Hand-over after the visit to a rental firm that hires out small take-out robots to injection moulders.

They need a pneumatic angular two-jaw gripper to pull mouldings and runners from the open mould. Units come back knocked, dirty and with worn seals. Their depot must change jaws and seals with hand tools and a hot-air gun.

**What it handles**
- Parts up to 0.5 kg, with 66 N of total gripping force at 6 bar, both jaws added.
- Anything from 0.1 mm film to 10 mm thick runners. The tips must open at least 30 mm to pass over the part.
- Opening or closing within 0.1 s, in air up to 60 °C.

**Where it fits**
- A frame rail runs in front, so nothing may stand more than 15 mm forward of the mounting centre. Parts hang behind, and the jaws must hold them out to 30 mm behind that centre.
- Tips at least 75 mm from the tool plate; nothing beyond 100 mm. At most 60 mm across in the direction of opening, at any jaw position, without hose fittings.
- At most 200 g, because the robots are small.
- The tool plate has two M5 screws 18 mm apart, in line front to back about the centre. Two 3 mm dowels sit 30 mm apart across it, 8 mm behind the centre.
- Two 4 mm air tubes with M5 fittings come from a 5/2 valve. Supply is normally 6 bar and can reach 8.
- They use 4 mm round magnetic cylinder switches and want to slide them in without brackets.

**Business**
We expect 400 a year at a selling price of about €250. Our shop machines from bar and plate. There is no money for dies or moulds at this volume, and one fitter with a hand press builds the units.

# The design

**What the lips must deliver**

1. *Force first.* The grip is 66 N at 6 bar. With a friction coefficient of 0.3, assumed for plastic on aluminium, that holds 0.3 × 66 = 20 N, four times the weight of a 0.5 kg part. Strength is sized at 8 bar.

2. *A 20 mm bore.* It gives 0.6 MPa × 314 mm² = 188 N. On a 21.7 mm arm that is 4.1 N m, or 82 N at lips 49.5 mm from their pivots. Less 17 % for friction, 68 N remains. A 16 mm bore would leave 44 N. Lips 2 mm farther out would hold a 10 mm plate with only 64 N, since the tail's arm is shorter there.

**Fitting the cylinder behind the rail**

3. *The cylinder lies crosswise.* An upright piston would push the levers between their pivots, which are 14 mm apart, on arms of only 7 mm. The same torque would then need 586 N and a 35 mm bore, whose radius alone passes the 15 mm limit in front. Pivots 20 mm out would restore the arm, but the lips would shift about 4 mm along the reach while closing. Here they shift 1.2 mm.

4. *Two bores and a web.* One through bore would leave only 6.4 mm of metal over the inner edge of each M5 hole, too little for 8 mm of full thread. So a bore enters from each end, and a 7 mm web between them takes the screws. A steel yoke passes through the web and joins the two pistons. The space between the pistons opens to the air through the lever slot, so pressure only ever pushes the pistons onto the yoke.

5. *The body is the cylinder.* It is 7075-T6, 45 × 25 × 39.5 mm, with hard-anodised bores and no liner. A casting die at, say, €15,000 over three years' 1,200 units would add €12.50 each, and bores, threads and slot would still need machining. At €250 we mill from bar.

**Making two jaws move as one**

6. *One lever is driven, the other follows.* The drive lever's tail ends in a 6 mm round head in the yoke's notch. A 6 mm knuckle on the follower lies in a socket of the drive lever. Gear segments were the alternative, but 20.6° at a 7 mm radius is only 2.5 mm of arc, less than one module 1 pitch. One round tooth does the work. Play aside, the jaws are symmetric when open, at half stroke and when shut.

7. *Hardened steel where they touch.* At 8 bar the head carries 251 N. The knuckle carries half the torque: 251 × 21.7 / 2 / 7.1 = 380 N. Contact pressure is √(F × 115 GPa / (π × 3 mm × 3 mm)), so about 1,000 and 1,200 MPa. Aluminium would dent. Levers and yoke are 16MnCr5, with a hardened case good for about 1,500 MPa. The tail sees an estimated 330 MPa of tension and 460 MPa of compression, still to be tested.

8. *Plain pivots.* Each 3 mm lever turns, greased, on a hardened 4 mm dowel pressed into both cheeks. Bushes and circlips would add cost and room. The paddles reach rearward, so at the paddle's middle the lip force acts 12.5 mm behind the lever: 55 N × 12.5 mm = 0.69 N m of twist at 8 bar. A part held only at 30 mm makes that 1.65 N m. The lever's broad ground faces carry it against the slot, with 0.035 mm of play.

**Film and runners in the same jaws**

9. *Lips for film, pyramids for runners.* The lips meet when each jaw leans 3° inward, with 0.5 mm left between the necks. Pistons travel 7.4 mm of an available 8.2 mm, so the lips stop the stroke and film gets the full force. Below the lips is a field of 14 × 4 pyramids. With the jaws parallel the fields stand 11 mm apart, so a 10 mm runner is held almost squarely, with the lips hooked beyond it.

10. *Jaws are separate from levers.* Each jaw is about 8.5 cm³: 24 g in aluminium, 66 g in steel. One-piece steel arms would add about 85 g and break the mass limit. A separate jaw is also what the depot replaces after a crash. Two M4 screws clamp it astride the lever. At 3 N m each gives about 3,750 N, and two faces at 0.15 friction hold 1,100 N per screw against some 190 N from the lip.

**Stopping, sealing and sensing**

11. *Acetal pistons.* They guide themselves, so no metal rubs on the bore. At 60 °C the 19.8 mm land grows 0.07 mm more than the bore and still has about 0.1 mm of play.

12. *A 0.8 mm throttle in each cap.* Choked exhaust limits the piston to 0.58 × 343 m/s × 0.8 × 0.50 / 314 = 0.25 m/s. The left piston's plastic rim lands on its cap, so no bumper is needed.

13. *Switches and hoses.* Two C-slots of 4.1 mm run the full length of the shoulders, and each piston carries a ring magnet. The M5 ports are in the end caps. The body does not move on the tool, so the tubes only need strain relief there. Venting the air would release the part, so each gripper comes with a pilot-operated check valve for 8 bar and 60 °C. It sits in the closing tube, close to the gripper, takes its pilot air from the opening tube and traps the pressure. A hand vent on it lets the air out for service. Its holding time with worn seals is to be tested before release.

14. *A stop over each cap.* The cap's thread has only 3.4 turns and alone would rely on its locking compound. So a 2 mm steel plate, screwed to the lower front corner of each end face, reaches 1 mm over the cap's edge and keeps it from backing out. At 8 bar the cap can push with 251 N, 3.1 mm from the screw, and the plate props itself on the body 3.2 mm beyond. The M3 screw then carries 251 × 6.3 / 3.2 = 494 N, against about 1,700 N of preload at 1 N m. The plate bends at about 230 MPa, and its steel yields at 355 MPa.

**Making**

- Body: milled from flat bar, bored and threaded from both ends, hard anodised.
- End caps: one pattern for both ends, turned, with a hexagon socket broached in the port.
- Pistons: turned acetal.
- Yoke: milled from 10 mm square bar, hardened, ground in the notch.
- Levers: laser-cut plate, working ends milled, case-hardened, ground, nickel-plated.
- Jaws: milled as a mirrored pair, anodised.
- Type plate: laser-cut 0.2 mm aluminium.
- Cap stops: laser-cut 2 mm steel, zinc-plated.
- Bought: two 4 m6 × 14 dowels, four M4 × 12 screws, two M3 × 8 screws, two 20 × 14 × 2.25 lip seals, two 18 × 1 O-rings, two 12 × 8 × 2 magnets, one check valve with hand vent.

**Assembly and service**

1. Fit magnet and seal to the left piston, press on the yoke, and push them in from the left. Screw in the left cap with its O-ring and fit its stop.
2. Lower the drive lever through the slot into the notch and press its pin.
3. Slide the follower's knuckle into the socket and press its pin.
4. Fit magnet and seal to the right piston, press it onto the yoke and fit the right cap with its O-ring and stop.
5. Fit jaws, screws and type plate. Test for leaks at 8 bar.

Before any work the air is let out at the check valve's hand vent, or the jaws could snap shut on a finger. Jaws come off with a 3 mm key. For a seal, the cap's stop comes off with a 2.5 mm key. The cap is warmed to soften its low-strength locking compound and turned with a 4 mm key through the port. An M3 screw then draws the piston. Levers and pins stay in place.

**Check against the brief**

- Gripping force 66 N: calculated 68 N with the lips shut, and 188 × 21.2 / 49.5 × 0.83 = 67 N on a 10 mm plate held between them, where the tail's arm is shorter. That leaves only 1 % to spare, friction is assumed, and each 0.1 bar that the check valve's spring holds back costs 67 × 0.1 / 6 = 1.1 N, so to be tested with the valve in the tube; the measured friction and the valve's loss set the final length of the series jaws.
- Payload 0.5 kg: fourfold on assumed friction; to be tested, above all on oily parts.
- Film to 10 mm: met for runners, as the fields are parallel at 11 mm. The lips are toed in by 0.25°, meet at the rear first and flatten under load, so an even grip on film is to be tested.
- Tip opening 30 mm: met, 35.6 mm.
- Front 15 mm, rear 30 mm: met in size, 12.5 and 33.5 mm. A part gripped only at the rear twists the levers 2.4 times as hard as one at the middle, so the grip there is to be tested.
- Tips beyond 75 mm, all within 100 mm: met, 83.5 mm at the lowest and 84.7 mm at the highest.
- Width 60 mm: met, 55 mm over the stop screws and 51.5 mm over the open jaws.
- Mass 200 g: estimated 170 g without the check valve, which leaves 30 g for it; to be weighed complete.
- 0.1 s: about 0.05 s at 150 mm/s; to be tested with the check valve in the tube.
- 60 °C: piston clearance holds; seal life to be tested.
- Tool plate and M5 fittings: met, with M5 holes 18 mm apart front to back, 3 mm dowel holes 30 mm apart and 8 mm behind the centre, and an M5 port in each cap.
- Switches: the slots fit; sensing across 6.3 mm from magnet to slot is to be tested.
- Depot service: met for the jaws, with a 3 mm key. Seals need a 2.5 mm key for the cap's stop, a 4 mm key, an M3 screw and a hot-air gun, but pressing the piston's peg back into the yoke with hand tools is to be tested.
- Dirt: not shown. It can fall through the lever slot between the pistons and score bores and seals. A run with dirty units must settle whether the slot needs a cover, which isn't in the model yet.
- One fitter, hand press: the steps suit it, but the force that drives the m6 dowels into their 3.98 mm holes has yet to be calculated and set against the press.
- Price: not costed; shop hours and bought parts must be added up against the €250 before release. Machining from bar, the linerless body, plain pivots and a common cap serve it.

Weak spot, still open: if the left jaw alone hits something solid at 8 bar, the knuckle's load doubles and its pressure rises by √2 to about 1,760 MPa, which it will not stand every cycle. Before release the knuckle's radius times its width must grow from 9 to at least 12.5 mm², say with levers 4.2 mm thick, and slot, socket and jaws to suit.

design.py (build123d, millimetres) builds the pieces and their assembly, and ends with product, the parts list, where each made piece names the folder of its shop programs. Its other words: bodies: what moves as one, the first standing still; joins: how the copies of a body hold; joints: a tree, each at 0 in the pose drawn; stops: copies that meet at the end of a range; loops: pins that close a linkage; order: each copy with the way it comes from, and how far; show: about six seconds of the product at work; along: threaded on before the wire is fixed; part_of: the larger machine; yearly: how many are made in a year; spec: the ratings, loads, sizes and flows of such a product; drives: what moves each axis; tools: tool points with their payload.

FILE: design.py
"""Double-acting pneumatic angular gripper with offset waffle jaws.

Two pistons lie crosswise in the body, one in a bore from each end, with a steel yoke between them. The yoke swings the round-ended
tail of the drive lever, and a knuckle in a socket makes the follower lever mirror it. Each lever carries a jaw on two screws.
"""
from math import asin, atan2, cos, degrees, hypot, pi, radians, sin, tan

from build123d import *


# Body
BODY_L = 45
BODY_W = 25
BODY_H = 39.5
SHOULDER_Z = 25.5  # top of the broad faces
SHOULDER_ANGLE = 30
CHEEKS_W = 14
CHEEK_ROOT = SHOULDER_Z + (BODY_W - CHEEKS_W) / 2 * tan(radians(SHOULDER_ANGLE))
ARCH_CUT = 8.5  # the cheeks' corners, at 45 degrees
ARCH_R = 5
SLOT_W = 3.06  # leaves the levers 0.035 of play once it is hard anodised
SLOT_Z = 26
SENSOR_D = 4.1  # C-slot for 4 mm round cylinder switches
SENSOR_MOUTH = 3
SENSOR_Y = 8.8
SENSOR_Z = 25.3
BORE_D = 20  # H8, fine-bored and hard anodised
BORE_Z = 14
BORE_LEAD = 1.1  # lead-in for the seals: its mouth of 20.8 is wider than their free lips
BORE_LEAD_ANGLE = 20
BORE_MOUTH_D = BORE_D + 2 * BORE_LEAD * tan(radians(BORE_LEAD_ANGLE))
WEB_T = 7  # stands between the two bores and takes the mounting holes
PASSAGE_W = 10.8  # through the web; it keeps the yoke upright, and clears its corners as the pistons float
PASSAGE_H = 19.6
WINDOW_L = 9.2  # from the passage into the slot, for the lever's tail; no seal comes within 1 mm of it
WINDOW_R = 5
WINDOW_TOP = 26.4
PIVOT_X = 7
PIVOT_Z = 35
PIVOT_D = 4  # ISO 8734 dowel, m6
PIVOT_HOLE_D = 3.98  # the reamer that gives 4 P7, tight on the m6 dowel up to 80 C
MOUTH = 0.3  # lead-in chamfer of bores, pockets and spigots
RECESS_D = 18
RECESS_Z = 10.5
MOUNT_D = 5
MOUNT_PITCH = 0.8
MOUNT_SPACING = 18
MOUNT_THREAD_L = 8  # of full thread
MOUNT_TAP_L = MOUNT_THREAD_L + 2 * MOUNT_PITCH
MOUNT_DRILL_L = 11
LOCATOR_D = 3  # two H7 holes for the ISO 8734 dowels of the robot's tool
LOCATOR_SPACING = 30
LOCATOR_Y = 8
LOCATOR_L = 4
LOCATOR_DRILL_D = 2.8
LOCATOR_DRILL_L = 4.6  # leaves 1.5 of wall to the bores
DRILL_POINT = 140

# Type plate
PLATE_D = 17.6
PLATE_T = 0.2

# End cap
CAP_D = 22  # M22 x 0.5, DIN 13
CAP_PITCH = 0.5
CAP_L = 6
CAP_SEAT = 3  # depth of the shoulder that the cap is screwed against
RELIEF_D = 22.2  # the body's thread runs out in this groove before the shoulder
RELIEF_W = 1  # two pitches; the 3.4 turns before it bear 11 MPa of shear at 8 bar and 3 N m
CAP_SPIGOT_D = 19.92
CAP_EDGE = 0.3
CAP_FLOOR = 4.7  # the piston's rim dips into the cap and stops on this floor
CAP_RECESS_D = 16.8
CAP_BOSS_D = 7
CAP_BOSS_L = 8.2  # from the outer face
PORT_D = 5  # air port M5, DIN 13, for a fitting with a face seal
PORT_PITCH = 0.8
PORT_TAP_L = 5.2
PORT_DRILL_L = 7.3
KEY_AF = 4  # socket for an ISO 2936 key, broached in the port's core hole
KEY_L = 6.9
THROTTLE_D = 0.8  # holds the pistons to 0.25 m/s, so that they land softly
ORING_ID = 18
ORING_CORD = 1
ORING_GROOVE_D = 18.4  # squeezes the cord by a fifth
ORING_GROOVE_W = 1.3
ORING_AT = CAP_SEAT + BORE_LEAD + 0.1  # the whole groove lies in the straight bore

# Cap stop: a square plate in the lower front corner of each end face
STOP_W = 6.4  # its inner corner reaches 1 mm over the cap's edge
STOP_R = 1
STOP_T = 2
STOP_HOLE_D = 3.2
STOP_Y = -9.1
STOP_Z = 3.6  # keeps the plate off the robot's tool, even if it sits 10 degrees askew
STOP_SCREW_D = 3  # ISO 4762 M3 x 8
STOP_SCREW_PITCH = 0.5
STOP_SCREW_L = 8
STOP_SCREW_HEAD_D = 5.5
STOP_SCREW_SOCKET = 2.5
STOP_TAP_L = 7
STOP_DRILL_L = 8.5

# Pistons: origin on the face that bears on the yoke, z toward the cap
STROKE = 8.2  # from cap to cap; the lips meet 0.8 before its end, of which play and bending take 0.3
PISTON_D = 19.8  # the acetal land is the guide band, and still runs free in the anodised bore at 80 C
PISTON_LAND = 2
PISTON_RIM_D = 16.4  # keeps the seal in its groove
PISTON_RIM_L = 1.5
SEAL_ID = 14  # pneumatic piston lip seal 20 x 14 x 2.25
SEAL_W = 2.25
SEAL_GROOVE_W = 2.5
SEAL_LIP = 0.35  # the outer lip stands out so far before fitting, the inner one half as far
PISTON_L = PISTON_LAND + SEAL_GROOVE_W + PISTON_RIM_L
PISTON_RECESS_L = CAP_BOSS_L - CAP_FLOOR + 0.2  # clears the cap's boss
PEG_D = 5
PEG_L = 3
PEG_PRESS = 0.05
PULLER_D = 3  # M3, for a screw that draws the piston out when its seal is changed
PULLER_PITCH = 0.5
PULLER_TAP_L = 3
PULLER_DRILL_L = 3.8
MAGNET_D = 12
MAGNET_BORE = 8
MAGNET_H = 2
MAGNET_POCKET_L = 2.2
MAGNET_PRESS = 0.12  # the acetal grips over the magnet's whole tolerance

# Yoke: origin on the bore's axis, midway between the pistons
YOKE_L = BODY_L - 2 * (CAP_FLOOR + PISTON_L) - STROKE
YOKE_W = 10  # square bar
YOKE_TOP = 4
YOKE_HOLE_L = PEG_L + 0.2
YOKE_HOLE_R = 0.5  # at its floor
CROWN_D = 6  # the tail's head and the follower's knuckle: 990 and 1220 MPa at 8 bar, on cases that endure 1500
CROWN_PLAY = 0.06  # notch and socket are ground to suit the hardened crowns
NOTCH_W = CROWN_D + CROWN_PLAY  # of the yoke's notch and the drive lever's socket
NOTCH_R = 2.5
NOTCH_Z = -4
NOTCH_LEAD = 1.2

# Levers: origin on the pivot, x outward, y toward the jaw's tip
OPEN = 17.5  # each jaw's lean when open
LEVER_T = 3
LEVER_BORE = 4.03  # ground, runs greased on the pivot pin
BACK = 6.2  # the back of lever and jaw
ARM_IN = -2.7
ARM_TOP = 27  # ground, the jaw's seat
ARM_R = 1
ROOT_R = 2.5
ARM_LEAD = 0.3  # lead-in on the faces of the arm's end
ARM_LEAD_ANGLE = 20
SCREW_X = 1.2
SCREW_AT = (12, 23)
LEVER_HOLE_D = 4.1
HUB_R = 5.4
KNUCKLE_NECK_R = 1.1
SOCKET_FLOOR = 3.75  # from the pivot
SOCKET_R = 2.8
SOCKET_MOUTH = 8
HORN_ROOT = 6.3  # the horn over the socket presses the knuckle down to grip
HORN_W = 5  # from the socket's middle
TAIL_L = 22  # from the pivot to the middle of its head
TAIL_IN = [(-9.1, -9), (-7, -15.5), (-7, -20)]  # 4.8 wide in the window; 330 MPa of tension at 8 bar
TAIL_OUT = [(-2.8, -20), (-3, -15), (-4.1, -7.6)]
TAIL_R = 3

# Jaws: origin on the pivot, x outward, y to the rear, z toward the tip
JAW_HEEL = 7.5
JAW_TIP = 49.5  # 2 mm more would leave only 64 N on a 10 mm plate between the lips
JAW_W = 42
NECK_W = 17
NECK_IN = -5.4  # leaves 0.5 between the necks when the lips meet
NECK_R = 8  # where the neck's inner face turns into the slope
HEEL_R = 3
TIP_ROUND = 8
PADDLE_Z = 31.5  # the paddle's lower edge
PADDLE_R = 10
LIP_X = -4.3
LIP_LAND = 0.8  # the flat on which the lips meet
LIP_TOE = 0.25  # degrees: the lips meet at the rear first, and lie flat once the levers have twisted through their play
LIP_FOOT_X = -3
FIELD_X = -0.4  # floor of the waffle's grooves
FIELD_Z = 33.3
CELL = 3
ROWS = 4
COLUMNS = 14
PYRAMID_H = 1.1
GROOVE_FLOOR = 0.3
SLIT_W = LEVER_T + 0.02  # the screws draw the prongs onto the lever
SCREW_D = 4  # ISO 4762 M4 x 12
SCREW_PITCH = 0.7
SCREW_L = 12
SCREW_HEAD_D = 7
SCREW_HEAD_H = 4
SCREW_SOCKET = 3
SCREW_CLEAR_D = 4.3  # ISO 273 fine
COUNTERBORE_D = 7.8
COUNTERBORE_L = 4.4

# Motion and ratings
SHUT = degrees(asin(PIVOT_X / hypot(LIP_X, JAW_TIP)) + atan2(LIP_X, JAW_TIP))  # each jaw's lean inward when the lips meet
SWING = OPEN + SHUT  # 20.6 degrees
MESH_AT = 180 + OPEN - SWING / 2  # knuckle and socket lie between the pivots at half stroke
KNUCKLE_AT = PIVOT_X / cos(radians(SWING / 2))  # the jaws are symmetric when open, at half stroke and when shut
TAIL_LEAN = degrees(asin((PIVOT_X + STROKE / 2) / TAIL_L))  # from upright, with the jaws open
TRAVEL = TAIL_L * (sin(radians(TAIL_LEAN)) - sin(radians(TAIL_LEAN - SWING)))  # of the pistons, 7.4 mm
SHUT_ARM = TAIL_L * cos(radians(TAIL_LEAN - SWING))  # the pistons' leverage is greatest with the jaws shut
WORKING_BAR = 6
MOST_BAR = 8
RATED, PEAK = (round(0.1 * bar * pi * BORE_D**2 / 4) for bar in (WORKING_BAR, MOST_BAR))  # newtons on the piston
LIP_NEWTONS = 68  # both lips together at the working pressure, after 17 % of friction
PAYLOAD_KG = 0.5

ON_FLOOR = (Align.CENTER, Align.CENTER, Align.MIN)


def polar(r, angle):
    return r * cos(radians(angle)), r * sin(radians(angle))


def mesh(out, up=0):
    """A point of a lever: so far from the pivot toward the other lever, and so far above that line."""
    return polar(hypot(out, up), MESH_AT - degrees(atan2(up, out)))


KNUCKLE = mesh(KNUCKLE_AT)
HEAD = polar(TAIL_L, 270 + OPEN - TAIL_LEAN)
STOPS = [Location((way * BODY_L / 2, STOP_Y, STOP_Z), (0, -way * 90, 0)) for way in (-1, 1)]  # on the end faces, z into the body


def corners(sketch, *points):
    """The vertices of a sketch that lie nearest to the points."""
    return [min(sketch.vertices(), key=lambda v: hypot(v.X - x, v.Y - y)) for x, y in points]


def blind_hole(d, length, drill, drill_length):
    """A tapped or reamed hole up from z = 0, with the rest of its drilled hole."""
    with BuildPart(mode=Mode.PRIVATE) as hole:
        Cylinder(d / 2, length, align=ON_FLOOR)
        Cylinder(drill / 2, drill_length, align=ON_FLOOR)
        with Locations((0, 0, drill_length)):
            Cone(drill / 2, 0, drill / 2 / tan(radians(DRILL_POINT / 2)), align=ON_FLOOR)
    return hole.part


def make_body():
    end, side, cheek = BODY_L / 2, BODY_W / 2, CHEEKS_W / 2
    mount = blind_hole(MOUNT_D, MOUNT_TAP_L, MOUNT_D - MOUNT_PITCH, MOUNT_DRILL_L)
    locator = blind_hole(LOCATOR_D, LOCATOR_L, LOCATOR_DRILL_D, LOCATOR_DRILL_L)
    stop = blind_hole(STOP_SCREW_D, STOP_TAP_L, STOP_SCREW_D - STOP_SCREW_PITCH, STOP_DRILL_L)
    with BuildPart() as body:
        with BuildSketch(Plane.YZ):  # block, shoulders and cheeks, with the two sensor grooves
            Polygon((0, 0), (side, 0), (side, SHOULDER_Z), (cheek, CHEEK_ROOT), (cheek, BODY_H), (0, BODY_H), align=None)
            with Locations((SENSOR_Y, SENSOR_Z)):
                Circle(SENSOR_D / 2, mode=Mode.SUBTRACT)
                Rectangle(SENSOR_MOUTH, SENSOR_D, rotation=-SHOULDER_ANGLE, align=(Align.CENTER, Align.MIN), mode=Mode.SUBTRACT)
            mirror(about=Plane.YZ)
        extrude(amount=end, both=True)
        with BuildSketch(Plane.XZ) as arch:
            Rectangle(BODY_L, BODY_H, align=(Align.CENTER, Align.MIN))
            chamfer(arch.vertices().group_by(Axis.Y)[-1], ARCH_CUT)
            fillet(arch.vertices().filter_by(lambda v: v.Y > SHOULDER_Z), ARCH_R)
        extrude(amount=BODY_W, both=True, mode=Mode.INTERSECT)
        with Locations((0, 0, SLOT_Z)):  # lever slot
            Box(BODY_L, SLOT_W, BODY_H, align=ON_FLOOR, mode=Mode.SUBTRACT)
        with BuildSketch(Plane.XY.offset(BORE_Z)):  # from each end: thread, relief, shoulder, lead-in and bore
            seat = end - CAP_SEAT
            Polygon((WEB_T / 2, 0), (end, 0), (end, CAP_D / 2), (seat + RELIEF_W, CAP_D / 2), (seat + RELIEF_W, RELIEF_D / 2), (seat, RELIEF_D / 2),
                    (seat, BORE_MOUTH_D / 2), (seat - BORE_LEAD, BORE_D / 2), (WEB_T / 2, BORE_D / 2), align=None)
            mirror(about=Plane.YZ)
        revolve(axis=Axis((0, 0, BORE_Z), (1, 0, 0)), mode=Mode.SUBTRACT)
        with BuildSketch(Plane.YZ), Locations((0, BORE_Z)):  # passage for the yoke
            SlotOverall(PASSAGE_H, PASSAGE_W, rotation=90)
        extrude(amount=WEB_T / 2, both=True, mode=Mode.SUBTRACT)
        with BuildSketch(Plane.YZ):  # window
            SlotCenterPoint((0, (BORE_Z + WINDOW_TOP - WINDOW_R) / 2), (0, BORE_Z), 2 * WINDOW_R)
        extrude(amount=WINDOW_L / 2, both=True, mode=Mode.SUBTRACT)
        with Locations(Plane.XZ.offset(cheek)), Locations((-PIVOT_X, PIVOT_Z), (PIVOT_X, PIVOT_Z)):
            CounterSinkHole(PIVOT_HOLE_D / 2, PIVOT_D / 2 + MOUTH, CHEEKS_W, 90)
        with BuildSketch(Plane.XZ.offset(side)), Locations((0, RECESS_Z)):  # recess of the type plate
            Circle(RECESS_D / 2)
        extrude(amount=-PLATE_T, mode=Mode.SUBTRACT)
        with Locations((0, -MOUNT_SPACING / 2), (0, MOUNT_SPACING / 2)):  # mounting holes
            add(mount, mode=Mode.SUBTRACT)
        with Locations((-LOCATOR_SPACING / 2, LOCATOR_Y), (LOCATOR_SPACING / 2, LOCATOR_Y)):  # locating holes
            add(locator, mode=Mode.SUBTRACT)
            Cone(LOCATOR_D / 2 + MOUTH, LOCATOR_D / 2, MOUTH, align=ON_FLOOR, mode=Mode.SUBTRACT)
        with Locations(*STOPS):  # screw holes of the cap stops
            add(stop, mode=Mode.SUBTRACT)
    return body.part


def make_end_cap():
    """The outer face lies on z = 0, the spigot points to +z. A hexagon key, put in through the port, turns it."""
    thread, spigot, recess, boss = CAP_D / 2, CAP_SPIGOT_D / 2, CAP_RECESS_D / 2, CAP_BOSS_D / 2
    port, core, throttle = PORT_D / 2, (PORT_D - PORT_PITCH) / 2, THROTTLE_D / 2
    with BuildPart() as cap:
        with BuildSketch(Plane.XZ) as section:
            Polygon((port, 0), (thread, 0), (thread, CAP_SEAT), (spigot, CAP_SEAT), (spigot, CAP_L), (recess, CAP_L), (recess, CAP_FLOOR),
                    (boss, CAP_FLOOR), (boss, CAP_BOSS_L), (throttle, CAP_BOSS_L), (throttle, PORT_DRILL_L), (core, PORT_DRILL_L),
                    (core, PORT_TAP_L), (port, PORT_TAP_L), align=None)
            chamfer(corners(section, (thread, 0), (thread, CAP_SEAT)), CAP_EDGE)
            chamfer(corners(section, (port, 0), (spigot, CAP_L), (boss, CAP_BOSS_L)), MOUTH)
            with Locations((ORING_GROOVE_D / 2, ORING_AT)):
                Rectangle(2 * ORING_CORD, ORING_GROOVE_W, align=Align.MIN, mode=Mode.SUBTRACT)
        revolve(axis=Axis.Z)
        with BuildSketch():
            RegularPolygon(KEY_AF / 2, 6, major_radius=False)
        extrude(amount=KEY_L, mode=Mode.SUBTRACT)
    return cap.part


def make_piston():
    """Peg, guide land, seal groove and rim; its outer face holds the magnet and is hollow for the cap's boss."""
    peg, land, groove, rim = (PEG_D + PEG_PRESS) / 2, PISTON_D / 2, SEAL_ID / 2, PISTON_RIM_D / 2
    pocket, recess = (MAGNET_D - MAGNET_PRESS) / 2, MAGNET_BORE / 2
    under_rim, seat, floor = PISTON_L - PISTON_RIM_L, PISTON_L - MAGNET_POCKET_L, PISTON_L - PISTON_RECESS_L
    with BuildPart() as piston:
        with BuildSketch(Plane.XZ) as section:
            Polygon((0, -PEG_L), (peg, -PEG_L), (peg, 0), (land, 0), (land, PISTON_LAND), (groove, PISTON_LAND), (groove, under_rim), (rim, under_rim),
                    (rim, PISTON_L), (pocket, PISTON_L), (pocket, seat), (recess, seat), (recess, floor), (0, floor), align=None)
            chamfer(corners(section, (peg, -PEG_L), (land, 0), (rim, PISTON_L), (pocket, PISTON_L)), MOUTH)
        revolve(axis=Axis.Z)
        with Locations((0, 0, floor)):
            CounterBoreHole((PULLER_D - PULLER_PITCH) / 2, PULLER_D / 2, PULLER_TAP_L, PULLER_DRILL_L)
    return piston.part


def make_yoke():
    """A notch across it takes the tail's head, and a hole in each end a piston's peg."""
    with BuildPart() as yoke:
        with BuildSketch(Plane.XZ) as side:
            with Locations((0, YOKE_TOP)):
                Rectangle(YOKE_L, YOKE_W, align=(Align.CENTER, Align.MAX))
            with Locations((0, NOTCH_Z)):
                RectangleRounded(NOTCH_W, 2 * YOKE_W, NOTCH_R, align=(Align.CENTER, Align.MIN), mode=Mode.SUBTRACT)
            chamfer(corners(side, (-NOTCH_W / 2, YOKE_TOP), (NOTCH_W / 2, YOKE_TOP)), NOTCH_LEAD)
        extrude(amount=YOKE_W / 2, both=True)
        with BuildSketch() as holes:
            with Locations((YOKE_L / 2, 0)):
                Rectangle(YOKE_HOLE_L, PEG_D / 2, align=(Align.MAX, Align.MIN))
            fillet(corners(holes, (0, PEG_D / 2)), YOKE_HOLE_R)
            mirror(about=Plane.YZ)
        revolve(axis=Axis.X, mode=Mode.SUBTRACT)
        ends = yoke.faces().sort_by(Axis.X)
        chamfer(ends[0].edges() + ends[-1].edges(), MOUTH)
    return yoke.part


def drive_outline():
    """Arm, hub, the socket under its horn, and the tail with its round head."""
    heel, root, horn, chin = (BACK, TAIL_OUT[-1][1]), (ARM_IN, HORN_ROOT), mesh(SOCKET_MOUTH, HORN_W), mesh(SOCKET_MOUTH, -HORN_W)
    with BuildSketch(mode=Mode.PRIVATE) as outline:
        Polygon(heel, (BACK, ARM_TOP), (ARM_IN, ARM_TOP), root, horn, chin, *TAIL_IN, *TAIL_OUT, align=None)
        fillet(corners(outline, (BACK, ARM_TOP), (ARM_IN, ARM_TOP), horn), ARM_R)
        fillet(corners(outline, heel), HUB_R)
        fillet(corners(outline, root, TAIL_OUT[-1]), ROOT_R)
        fillet(corners(outline, chin, *TAIL_IN[:-1], TAIL_OUT[1]), TAIL_R)
        with Locations(HEAD):
            Circle(CROWN_D / 2)
        fillet(corners(outline, TAIL_IN[-1], TAIL_OUT[0]), ROOT_R)
        drop = -CROWN_PLAY / 2  # all the play lies on the opening flank, so that the jaws grip centrally
        with Locations(Location(mesh(SOCKET_FLOOR, drop), MESH_AT)):
            RectangleRounded(2 * NOTCH_W, NOTCH_W, SOCKET_R, align=(Align.MIN, Align.CENTER), mode=Mode.SUBTRACT)
        chamfer(corners(outline, *[mesh(SOCKET_MOUTH, way * NOTCH_W / 2) for way in (-1, 1)]), MOUTH)
    return outline.sketch


def follower_outline():
    """Arm, hub and knuckle."""
    with BuildSketch(mode=Mode.PRIVATE) as outline:
        with Locations((BACK - HUB_R, 0)):
            Circle(HUB_R)
        with Locations((ARM_IN, 0)):
            Rectangle(BACK - ARM_IN, ARM_TOP, align=Align.MIN)
        fillet(corners(outline, (BACK, ARM_TOP), (ARM_IN, ARM_TOP)), ARM_R)
        fillet(corners(outline, (ARM_IN, HUB_R)), ROOT_R)
        with Locations(KNUCKLE):
            Circle(CROWN_D / 2)
        fillet(corners(outline, *[mesh(HUB_R, way * CROWN_D / 3) for way in (-1, 1)]), KNUCKLE_NECK_R)
    return outline.sketch


def lever(outline, front):
    """front is 1 or -1: the side, along z, from which the pivot pin comes."""
    with BuildPart() as plate:
        extrude(outline, amount=LEVER_T / 2, both=True)
        with BuildSketch(Plane.YZ):  # lead-in for the jaw's slit
            lead = ARM_LEAD / tan(radians(ARM_LEAD_ANGLE))
            Polygon((ARM_TOP + lead, LEVER_T / 2 - 2 * ARM_LEAD), (ARM_TOP + lead, LEVER_T / 2 + ARM_LEAD), (ARM_TOP - 2 * lead, LEVER_T / 2 + ARM_LEAD), align=None)
            mirror(about=Plane.XZ)
        extrude(amount=2 * BACK, both=True, mode=Mode.SUBTRACT)
        with Locations(Plane((0, 0, front * LEVER_T / 2), z_dir=(0, 0, front))):
            CounterSinkHole(LEVER_BORE / 2, LEVER_BORE / 2 + MOUTH, LEVER_T, 90)
        with Locations(*[(SCREW_X, at) for at in SCREW_AT]):
            Hole(LEVER_HOLE_D / 2)
    return plate.part


def make_drive_lever():
    return lever(drive_outline(), front=1)


def make_follower_lever():
    return lever(follower_outline(), front=-1)


def jaw_side():
    """The jaw from its front: neck, slope, waffle floor, lip and rounded back."""
    low, high = FIELD_Z - GROOVE_FLOOR / 2, FIELD_Z + ROWS * CELL + GROOVE_FLOOR / 2
    knee = (NECK_IN, low - (FIELD_X - NECK_IN))
    with BuildSketch(mode=Mode.PRIVATE) as side:
        Polygon((NECK_IN, JAW_HEEL), (BACK, JAW_HEEL), (BACK, JAW_TIP), (LIP_X, JAW_TIP), (LIP_X, JAW_TIP - LIP_LAND),
                (LIP_FOOT_X, high + FIELD_X - LIP_FOOT_X), (FIELD_X, high), (FIELD_X, low), knee, align=None)
        fillet(corners(side, (BACK, JAW_TIP)), TIP_ROUND)
        fillet(corners(side, (BACK, JAW_HEEL)), HEEL_R)
        fillet(corners(side, knee), NECK_R)
    return side.sketch


def jaw_back():
    """The jaw from its back: the neck, and the paddle that reaches to the rear."""
    front, rear = -NECK_W / 2, JAW_W - NECK_W / 2
    with BuildSketch(mode=Mode.PRIVATE) as back:
        Polygon((front, JAW_HEEL), (-front, JAW_HEEL), (-front, PADDLE_Z), (rear, PADDLE_Z), (rear, JAW_TIP), (front, JAW_TIP), align=None)
        fillet(corners(back, (-front, PADDLE_Z)), PADDLE_R)
    return back.sketch


def make_right_jaw():
    side, back = jaw_side(), jaw_back()
    with BuildPart() as jaw:
        extrude(Plane.XZ * side, amount=JAW_W, both=True)
        extrude(Plane.YZ * back, amount=NECK_W, both=True, mode=Mode.INTERSECT)
        field = Plane((FIELD_X, (JAW_W - NECK_W) / 2, FIELD_Z + ROWS * CELL / 2), x_dir=(0, 1, 0), z_dir=(-1, 0, 0))
        with BuildSketch(field), GridLocations(CELL, CELL, COLUMNS, ROWS):  # waffle
            Rectangle(CELL - GROOVE_FLOOR, CELL - GROOVE_FLOOR)
        extrude(amount=PYRAMID_H, taper=45)
        with Locations(Location((LIP_X, JAW_W - NECK_W / 2, JAW_TIP), (0, 0, LIP_TOE))):  # toe-in of the lip's land
            Box(CELL, 3 * JAW_W, 2 * CELL, align=(Align.MAX, Align.CENTER, Align.CENTER), mode=Mode.SUBTRACT)
        Box(2 * NECK_W, SLIT_W, ARM_TOP, align=ON_FLOOR, mode=Mode.SUBTRACT)  # its floor seats on the lever's end
        with Locations(Plane.XZ.offset(NECK_W / 2)), Locations(*[(SCREW_X, at) for at in SCREW_AT]):
            CounterBoreHole(SCREW_CLEAR_D / 2, COUNTERBORE_D / 2, COUNTERBORE_L, NECK_W / 2)
            Hole(SCREW_D / 2, NECK_W + 1)  # tapped in the far prong
    return jaw.part


def make_left_jaw():
    right = make_right_jaw()
    with BuildPart() as jaw:
        mirror(right, about=Plane.YZ)
    return jaw.part


def make_type_plate():
    with BuildPart() as plate:
        Cylinder(PLATE_D / 2, PLATE_T, align=ON_FLOOR)
    return plate.part


def make_pivot_pin():
    """ISO 8734: a 15 degree lead at z = 0, and a rounded end that is pressed on."""
    radius, lead = PIVOT_D / 2, PIVOT_D / 6
    with BuildPart() as pin:
        with BuildSketch(Plane.XZ) as section:
            Polygon((0, 0), (radius - lead * tan(radians(15)), 0), (radius, lead), (radius, CHEEKS_W), (0, CHEEKS_W), align=None)
            fillet(corners(section, (radius, CHEEKS_W)), 0.08 * PIVOT_D)
        revolve(axis=Axis.Z)
    return pin.part


def make_cap_stop():
    with BuildPart() as plate:
        with BuildSketch():
            RectangleRounded(STOP_W, STOP_W, STOP_R)
            Circle(STOP_HOLE_D / 2, mode=Mode.SUBTRACT)
        extrude(amount=STOP_T)
    return plate.part


def socket_screw(d, pitch, length, head_d, head_h, socket):
    """The head stands on z = 0, the thread points to -z."""
    with BuildPart() as screw:
        Cylinder(head_d / 2, head_h, align=ON_FLOOR)
        Cylinder(d / 2, length, align=(Align.CENTER, Align.CENTER, Align.MAX))
        chamfer(screw.edges().group_by(Axis.Z)[-1] + screw.edges().group_by(Axis.Z)[0], pitch / 2)
        with BuildSketch(Plane.XY.offset(head_h)):
            RegularPolygon(socket / 2, 6, major_radius=False)
        extrude(amount=-0.55 * head_h, mode=Mode.SUBTRACT)
    return screw.part


def make_jaw_screw():
    return socket_screw(SCREW_D, SCREW_PITCH, SCREW_L, SCREW_HEAD_D, SCREW_HEAD_H, SCREW_SOCKET)


def make_stop_screw():
    return socket_screw(STOP_SCREW_D, STOP_SCREW_PITCH, STOP_SCREW_L, STOP_SCREW_HEAD_D, STOP_SCREW_D, STOP_SCREW_SOCKET)


def make_piston_seal():
    """A U-cup with its heel on z = 0; its lips open toward +z and press on groove and bore."""
    inner, outer = SEAL_ID / 2, BORE_D / 2
    middle, wall = (inner + outer) / 2, (outer - inner) / 4
    with BuildPart() as seal:
        with BuildSketch(Plane.XZ):
            Polygon((inner, 0), (outer - SEAL_LIP / 2, 0), (outer - SEAL_LIP / 2, 0.4 * SEAL_W), (outer + SEAL_LIP, 0.85 * SEAL_W), (outer, SEAL_W),
                    (middle + wall, SEAL_W), (middle, SEAL_W / 2), (middle - wall, SEAL_W), (inner, SEAL_W), (inner - SEAL_LIP / 2, 0.85 * SEAL_W),
                    (inner, 0.4 * SEAL_W), align=None)
        revolve(axis=Axis.Z)
    return seal.part


def make_cap_o_ring():
    """Stretched onto the floor of its groove, before the bore squeezes it."""
    with BuildPart() as ring:
        Torus((ORING_GROOVE_D + ORING_CORD) / 2, ORING_CORD / 2)
    return ring.part


def make_magnet():
    with BuildPart() as magnet:
        Cylinder(MAGNET_D / 2, MAGNET_H, align=ON_FLOOR)
        Hole(MAGNET_BORE / 2)
        chamfer(magnet.edges().filter_by(GeomType.CIRCLE), 0.2)
    return magnet.part


# Places, with the jaws open and the left piston against its cap
FACING_FRONT = Rot(90, 0, 0)
RIGHT = Location((PIVOT_X, 0, PIVOT_Z), (0, OPEN, 0))
LEFT = Location((-PIVOT_X, 0, PIVOT_Z), (0, -OPEN, 0))
YOKE = Location((-STROKE / 2, 0, BORE_Z))
PISTONS = [YOKE * Rot(0, way * 90, 0) * Pos(0, 0, YOKE_L / 2) for way in (-1, 1)]
CAPS = [Location((way * BODY_L / 2, 0, BORE_Z), (0, -way * 90, 0)) for way in (-1, 1)]
SCREWS = [side * Pos(way * SCREW_X, COUNTERBORE_L - NECK_W / 2, at) * FACING_FRONT for side, way in ((RIGHT, 1), (LEFT, -1)) for at in SCREW_AT]

if __name__ == "__main__":
    cap, o_ring, seal, magnet = make_end_cap(), make_cap_o_ring(), make_piston_seal(), make_magnet()
    piston, pivot_pin, screw = make_piston(), make_pivot_pin(), make_jaw_screw()
    stop, stop_screw = make_cap_stop(), make_stop_screw()
    assembly = Compound(children=[
        Location() * make_body(),  # Body-1
        *[place * cap for place in CAPS],  # End cap
        *[place * Pos(0, 0, ORING_AT + ORING_GROOVE_W / 2) * o_ring for place in CAPS],  # Cap O-ring
        *[place * Pos(0, 0, -STOP_T) * stop for place in STOPS],  # Cap stop
        *[place * Pos(0, 0, -STOP_T) * Rot(180, 0, 0) * stop_screw for place in STOPS],  # Stop screw
        Pos(0, PLATE_T - BODY_W / 2, RECESS_Z) * FACING_FRONT * make_type_plate(),  # Type plate-1
        *[Pos(way * PIVOT_X, CHEEKS_W / 2, PIVOT_Z) * FACING_FRONT * pivot_pin for way in (1, -1)],  # Pivot pin
        YOKE * make_yoke(),  # Yoke-1
        *[place * piston for place in PISTONS],  # Piston
        *[place * Pos(0, 0, PISTON_LAND) * seal for place in PISTONS],  # Piston seal
        *[place * Pos(0, 0, PISTON_L - MAGNET_POCKET_L) * magnet for place in PISTONS],  # Magnet
        RIGHT * FACING_FRONT * make_drive_lever(),  # Drive lever-1
        LEFT * Rot(0, 0, 180) * FACING_FRONT * make_follower_lever(),  # Follower lever-1
        RIGHT * make_right_jaw(),  # Right jaw-1
        LEFT * make_left_jaw(),  # Left jaw-1
        *[place * screw for place in SCREWS],  # Jaw screw
    ])


def spot(place, x, y, z):
    return [round(v, 3) for v in (place * Pos(x, y, z)).position]


def thread(male, d, pitch, start, end):
    return {"male": male, "d": d, "pitch": pitch, "from": start, "to": end}


def jaw_threads(way):
    return [thread(False, SCREW_D, SCREW_PITCH, [way * SCREW_X, SLIT_W / 2, at], [way * SCREW_X, NECK_W / 2, at]) for at in SCREW_AT]


ALLOY = "aluminium 7075-T6"
BLACK = "#3b3c41 anodised aluminium"
CASE_STEEL = "case-hardening steel 16MnCr5"
UP_RIGHT = [sin(radians(OPEN)), 0, cos(radians(OPEN))]
UP_LEFT = [-sin(radians(OPEN)), 0, cos(radians(OPEN))]
OUT_OF_SOCKET = [-cos(radians(SWING / 2)), 0, sin(radians(SWING / 2))]
GRIP = (FIELD_X - PYRAMID_H, (JAW_W - NECK_W) / 2, FIELD_Z + ROWS * CELL / 2)  # middle of the right waffle

product = {
    "name": "Pneumatic angular gripper with offset waffle jaws",
    "yearly": 400,
    "pieces": {
        "Body": {"folder": "body", "material": ALLOY, "finish": BLACK,
                 "threads": [thread(False, CAP_D, CAP_PITCH, [way * BODY_L / 2, 0, BORE_Z], [way * (BODY_L / 2 - CAP_SEAT + RELIEF_W), 0, BORE_Z]) for way in (-1, 1)]
                 + [thread(False, STOP_SCREW_D, STOP_SCREW_PITCH, spot(place, 0, 0, 0), spot(place, 0, 0, STOP_TAP_L)) for place in STOPS]},
        "End cap": {"folder": "end_cap", "material": ALLOY, "finish": BLACK, "threads": [thread(True, CAP_D, CAP_PITCH, [0, 0, 0], [0, 0, CAP_SEAT])]},
        "Piston": {"folder": "piston", "material": "acetal (POM)", "finish": "white plastic"},
        "Yoke": {"folder": "yoke", "material": CASE_STEEL, "finish": "ground steel"},
        "Drive lever": {"folder": "drive_lever", "material": CASE_STEEL, "finish": "nickel"},
        "Follower lever": {"folder": "follower_lever", "material": CASE_STEEL, "finish": "nickel"},
        "Right jaw": {"folder": "right_jaw", "material": ALLOY, "finish": BLACK, "threads": jaw_threads(1)},
        "Left jaw": {"folder": "left_jaw", "material": ALLOY, "finish": BLACK, "threads": jaw_threads(-1)},
        "Type plate": {"folder": "type_plate", "material": "aluminium 5052-H32", "finish": "#b52c3c anodised aluminium"},
        "Cap stop": {"folder": "cap_stop", "material": "steel S355", "finish": "zinc steel"},
        "Stop screw": {"bought": f"ISO4762 M{STOP_SCREW_D}x{STOP_SCREW_L}", "finish": "zinc steel"},
        "Pivot pin": {"bought": "hardened dowel pin 4 m6 x 14, steel, ISO 8734", "material": "hardened steel, 60 HRC", "finish": "ground steel", "grams": 1.4},
        "Jaw screw": {"bought": f"ISO4762 M{SCREW_D}x{SCREW_L}", "finish": "zinc steel"},
        "Piston seal": {"bought": "pneumatic piston lip seal 20 x 14 x 2.25, polyurethane u-cup, 82 Shore A, 16 bar", "material": "TPU", "finish": "blue rubber", "grams": 0.4},
        "Cap O-ring": {"bought": f"ORING {ORING_ID}x{ORING_CORD}", "material": "rubber NBR", "finish": "black rubber"},
        "Magnet": {"bought": f"ring magnet {MAGNET_D} x {MAGNET_BORE} x {MAGNET_H}, magnetised along, neodymium", "material": "neodymium", "finish": "nickel", "grams": 0.9},
    },
    "bodies": {
        "body": ["Body-1"],
        "piston": ["Yoke-1", "Piston-1", "Piston-2", "Piston seal-1", "Piston seal-2", "Magnet-1", "Magnet-2"],
        "right jaw": ["Drive lever-1", "Right jaw-1", "Jaw screw-1", "Jaw screw-2"],
        "left jaw": ["Follower lever-1", "Left jaw-1", "Jaw screw-3", "Jaw screw-4"],
    },
    "joins": [
        ["Pivot pin-1", "Body-1", "press"],
        ["Pivot pin-2", "Body-1", "press"],
        ["Type plate-1", "Body-1", "glue"],
        *[[f"Piston-{k}", "Yoke-1", "press"] for k in (1, 2)],  # the air only ever presses these joints shut
        *[[f"Magnet-{k}", f"Piston-{k}", "press"] for k in (1, 2)],
        # Caps and jaw screws are drawn to 3 N m, stop screws to 1 N m; their glue is thread-locking compound that a key undoes (on the caps low-strength, undone warm)
        *[[f"End cap-{k}", "Body-1", "glue"] for k in (1, 2)],
        *[[f"Stop screw-{k}", "Body-1", "glue"] for k in (1, 2)],
        *[[f"Jaw screw-{k}", jaw, "glue"] for jaw, screws in (("Right jaw-1", (1, 2)), ("Left jaw-1", (3, 4))) for k in screws],
    ],
    "joints": [
        {"name": "stroke", "type": "slide", "on": "body", "moves": "piston", "at": spot(YOKE, 0, 0, 0), "axis": [1, 0, 0], "range": [0, TRAVEL]},
        {"name": "right swing", "type": "hinge", "on": "body", "moves": "right jaw", "at": spot(RIGHT, 0, 0, 0), "axis": [0, -1, 0], "range": [0, SWING]},
        {"name": "left swing", "type": "hinge", "on": "body", "moves": "left jaw", "at": spot(LEFT, 0, 0, 0), "axis": [0, -1, 0], "range": [-SWING, 0]},
    ],
    "stops": [
        {"joint": "stroke", "at": 0, "between": ["Piston-1", "End cap-1"]},
        {"joint": "stroke", "at": TRAVEL, "between": ["Right jaw-1", "Left jaw-1"]},
    ],
    "loops": [
        {"type": "slot", "between": ["piston", "right jaw"], "at": spot(RIGHT * FACING_FRONT, *HEAD, 0), "axis": [0, 1, 0], "along": [0, 0, 1]},
        {"type": "slot", "between": ["right jaw", "left jaw"], "at": spot(RIGHT * FACING_FRONT, *KNUCKLE, 0), "axis": [0, 1, 0], "along": OUT_OF_SOCKET},
    ],
    # Supply: air of 2.5 to 8 bar from a 5/2 valve on the robot; the left M5 port closes the jaws and the right one opens them.
    # There are no electrics: cylinder switches for the two C-slots, fittings and tubes are sold apart.
    # A pilot-operated check valve with a hand vent, for the closing tube, comes in the box.
    # The drive's forces are pressure times area; the seals take about 8 N of them
    "drives": [{"joint": "stroke", "by": ["Body-1", "Piston-1"], "rated": RATED, "peak": PEAK, "speed": 150}],
    # The tool point is the middle of the lips, which pinch anything from film up; the waffle behind them holds parts of 6.5 mm and more
    "tools": [{"on": "Right jaw-1", "at": spot(RIGHT, LIP_X, GRIP[1], JAW_TIP), "payload_kg": PAYLOAD_KG}],
    # Bores and seals get pneumatic grease; notch, socket, pivots and the slot's walls get lithium grease with MoS2
    "order": [
        {"put": ["Body-1"]},
        {"group": "left piston", "steps": [
            {"put": ["Piston-1"]},
            {"put": ["Magnet-1"], "from": [-1, 0, 0], "travel": 5},
            {"put": ["Piston seal-1"], "from": [-1, 0, 0], "travel": 6},
            {"put": ["Yoke-1"], "from": [1, 0, 0], "travel": 5},
        ]},
        {"put": ["@left piston"], "from": [-1, 0, 0], "travel": 30},  # each seal goes in heel first, and never reaches the window
        {"group": "left cap", "steps": [{"put": ["End cap-1"]}, {"put": ["Cap O-ring-1"], "from": [1, 0, 0], "travel": 6}]},
        {"put": ["@left cap"], "from": [-1, 0, 0], "travel": 12},
        {"put": ["Cap stop-1"], "from": [-1, 0, 0], "travel": 12},
        {"put": ["Stop screw-1"], "from": [-1, 0, 0], "travel": 12},
        # The passage holds the notch upright, and the yoke is pushed against the left cap through the open right bore
        {"put": ["Drive lever-1"], "path": [[0, 0, 1.8], [1.2, 0, 2.2], [2.8, 0, 3], [0, 0, 22]]},
        # While a pin is pressed, a forked 0.03 feeler beside its lever keeps the cheeks apart
        {"put": ["Pivot pin-1"], "from": [0, -1, 0], "travel": 18},  # each pin stops flush, on the anvil under the rear cheek
        {"put": ["Follower lever-1"], "from": OUT_OF_SOCKET, "travel": 26},
        {"put": ["Pivot pin-2"], "from": [0, -1, 0], "travel": 18},
        {"group": "right piston", "steps": [
            {"put": ["Piston-2"]},
            {"put": ["Magnet-2"], "from": [1, 0, 0], "travel": 5},
            {"put": ["Piston seal-2"], "from": [1, 0, 0], "travel": 6},
        ]},
        {"put": ["@right piston"], "from": [1, 0, 0], "travel": 25},
        {"group": "right cap", "steps": [{"put": ["End cap-2"]}, {"put": ["Cap O-ring-2"], "from": [-1, 0, 0], "travel": 6}]},
        {"put": ["@right cap"], "from": [1, 0, 0], "travel": 12},
        {"put": ["Cap stop-2"], "from": [1, 0, 0], "travel": 12},
        {"put": ["Stop screw-2"], "from": [1, 0, 0], "travel": 12},
        {"put": ["Right jaw-1"], "from": UP_RIGHT, "travel": 24},
        {"put": ["Left jaw-1"], "from": UP_LEFT, "travel": 24},
        {"put": ["Jaw screw-1", "Jaw screw-2", "Jaw screw-3", "Jaw screw-4"], "from": [0, -1, 0], "travel": 20},
        {"put": ["Type plate-1"], "from": [0, -1, 0], "travel": 5},
    ],
    "show": [
        {"move": {"stroke": TRAVEL}, "seconds": 1.2},
        {"move": {"stroke": TRAVEL}, "seconds": 0.8},
        {"move": {"stroke": 0}, "seconds": 1.2},
        {"move": {"stroke": TRAVEL}, "seconds": 0.6},
        {"move": {"stroke": TRAVEL}, "seconds": 1},
        {"move": {"stroke": 0}, "seconds": 1.2},
    ],
    "part_of": "robot's end-of-arm tool",
    "spec": {
        "grams": 170,
        "mates": [["End cap-1", "M5"], ["End cap-2", "M5"], ["Body-1", f"M{MOUNT_D}"], ["Body-1", f"holes {MOUNT_SPACING}"]],
        # The torque is that of both jaws together, given on the right one
        "work": [{"drive": "stroke", "by": "fluid", "out": "right swing", "travel": round(SWING), "newtons": LIP_NEWTONS * JAW_TIP, "rated": RATED}],
        "loads": [
            {"in": "Body-1", "bar": MOST_BAR},
            {"joint": "stroke", "newtons": PEAK},
            *[{"on": jaw, "newtons": round(PEAK * SHUT_ARM / GRIP[2] / 2), "way": [way * cos(radians(OPEN)), 0, -sin(radians(OPEN))], "at": spot(side, way * GRIP[0], *GRIP[1:])}
              for jaw, side, way in (("Right jaw-1", RIGHT, 1), ("Left jaw-1", LEFT, -1))],
        ],
        # Each port fills and vents a closed chamber; "out" is a point in that chamber
        "flows": [{"of": "air", "bar": MOST_BAR, "in": spot(cap, 0, 0, 1), "out": spot(cap, 0, 0, CAP_BOSS_L + 1), "bore": THROTTLE_D} for cap in CAPS],
    },
}
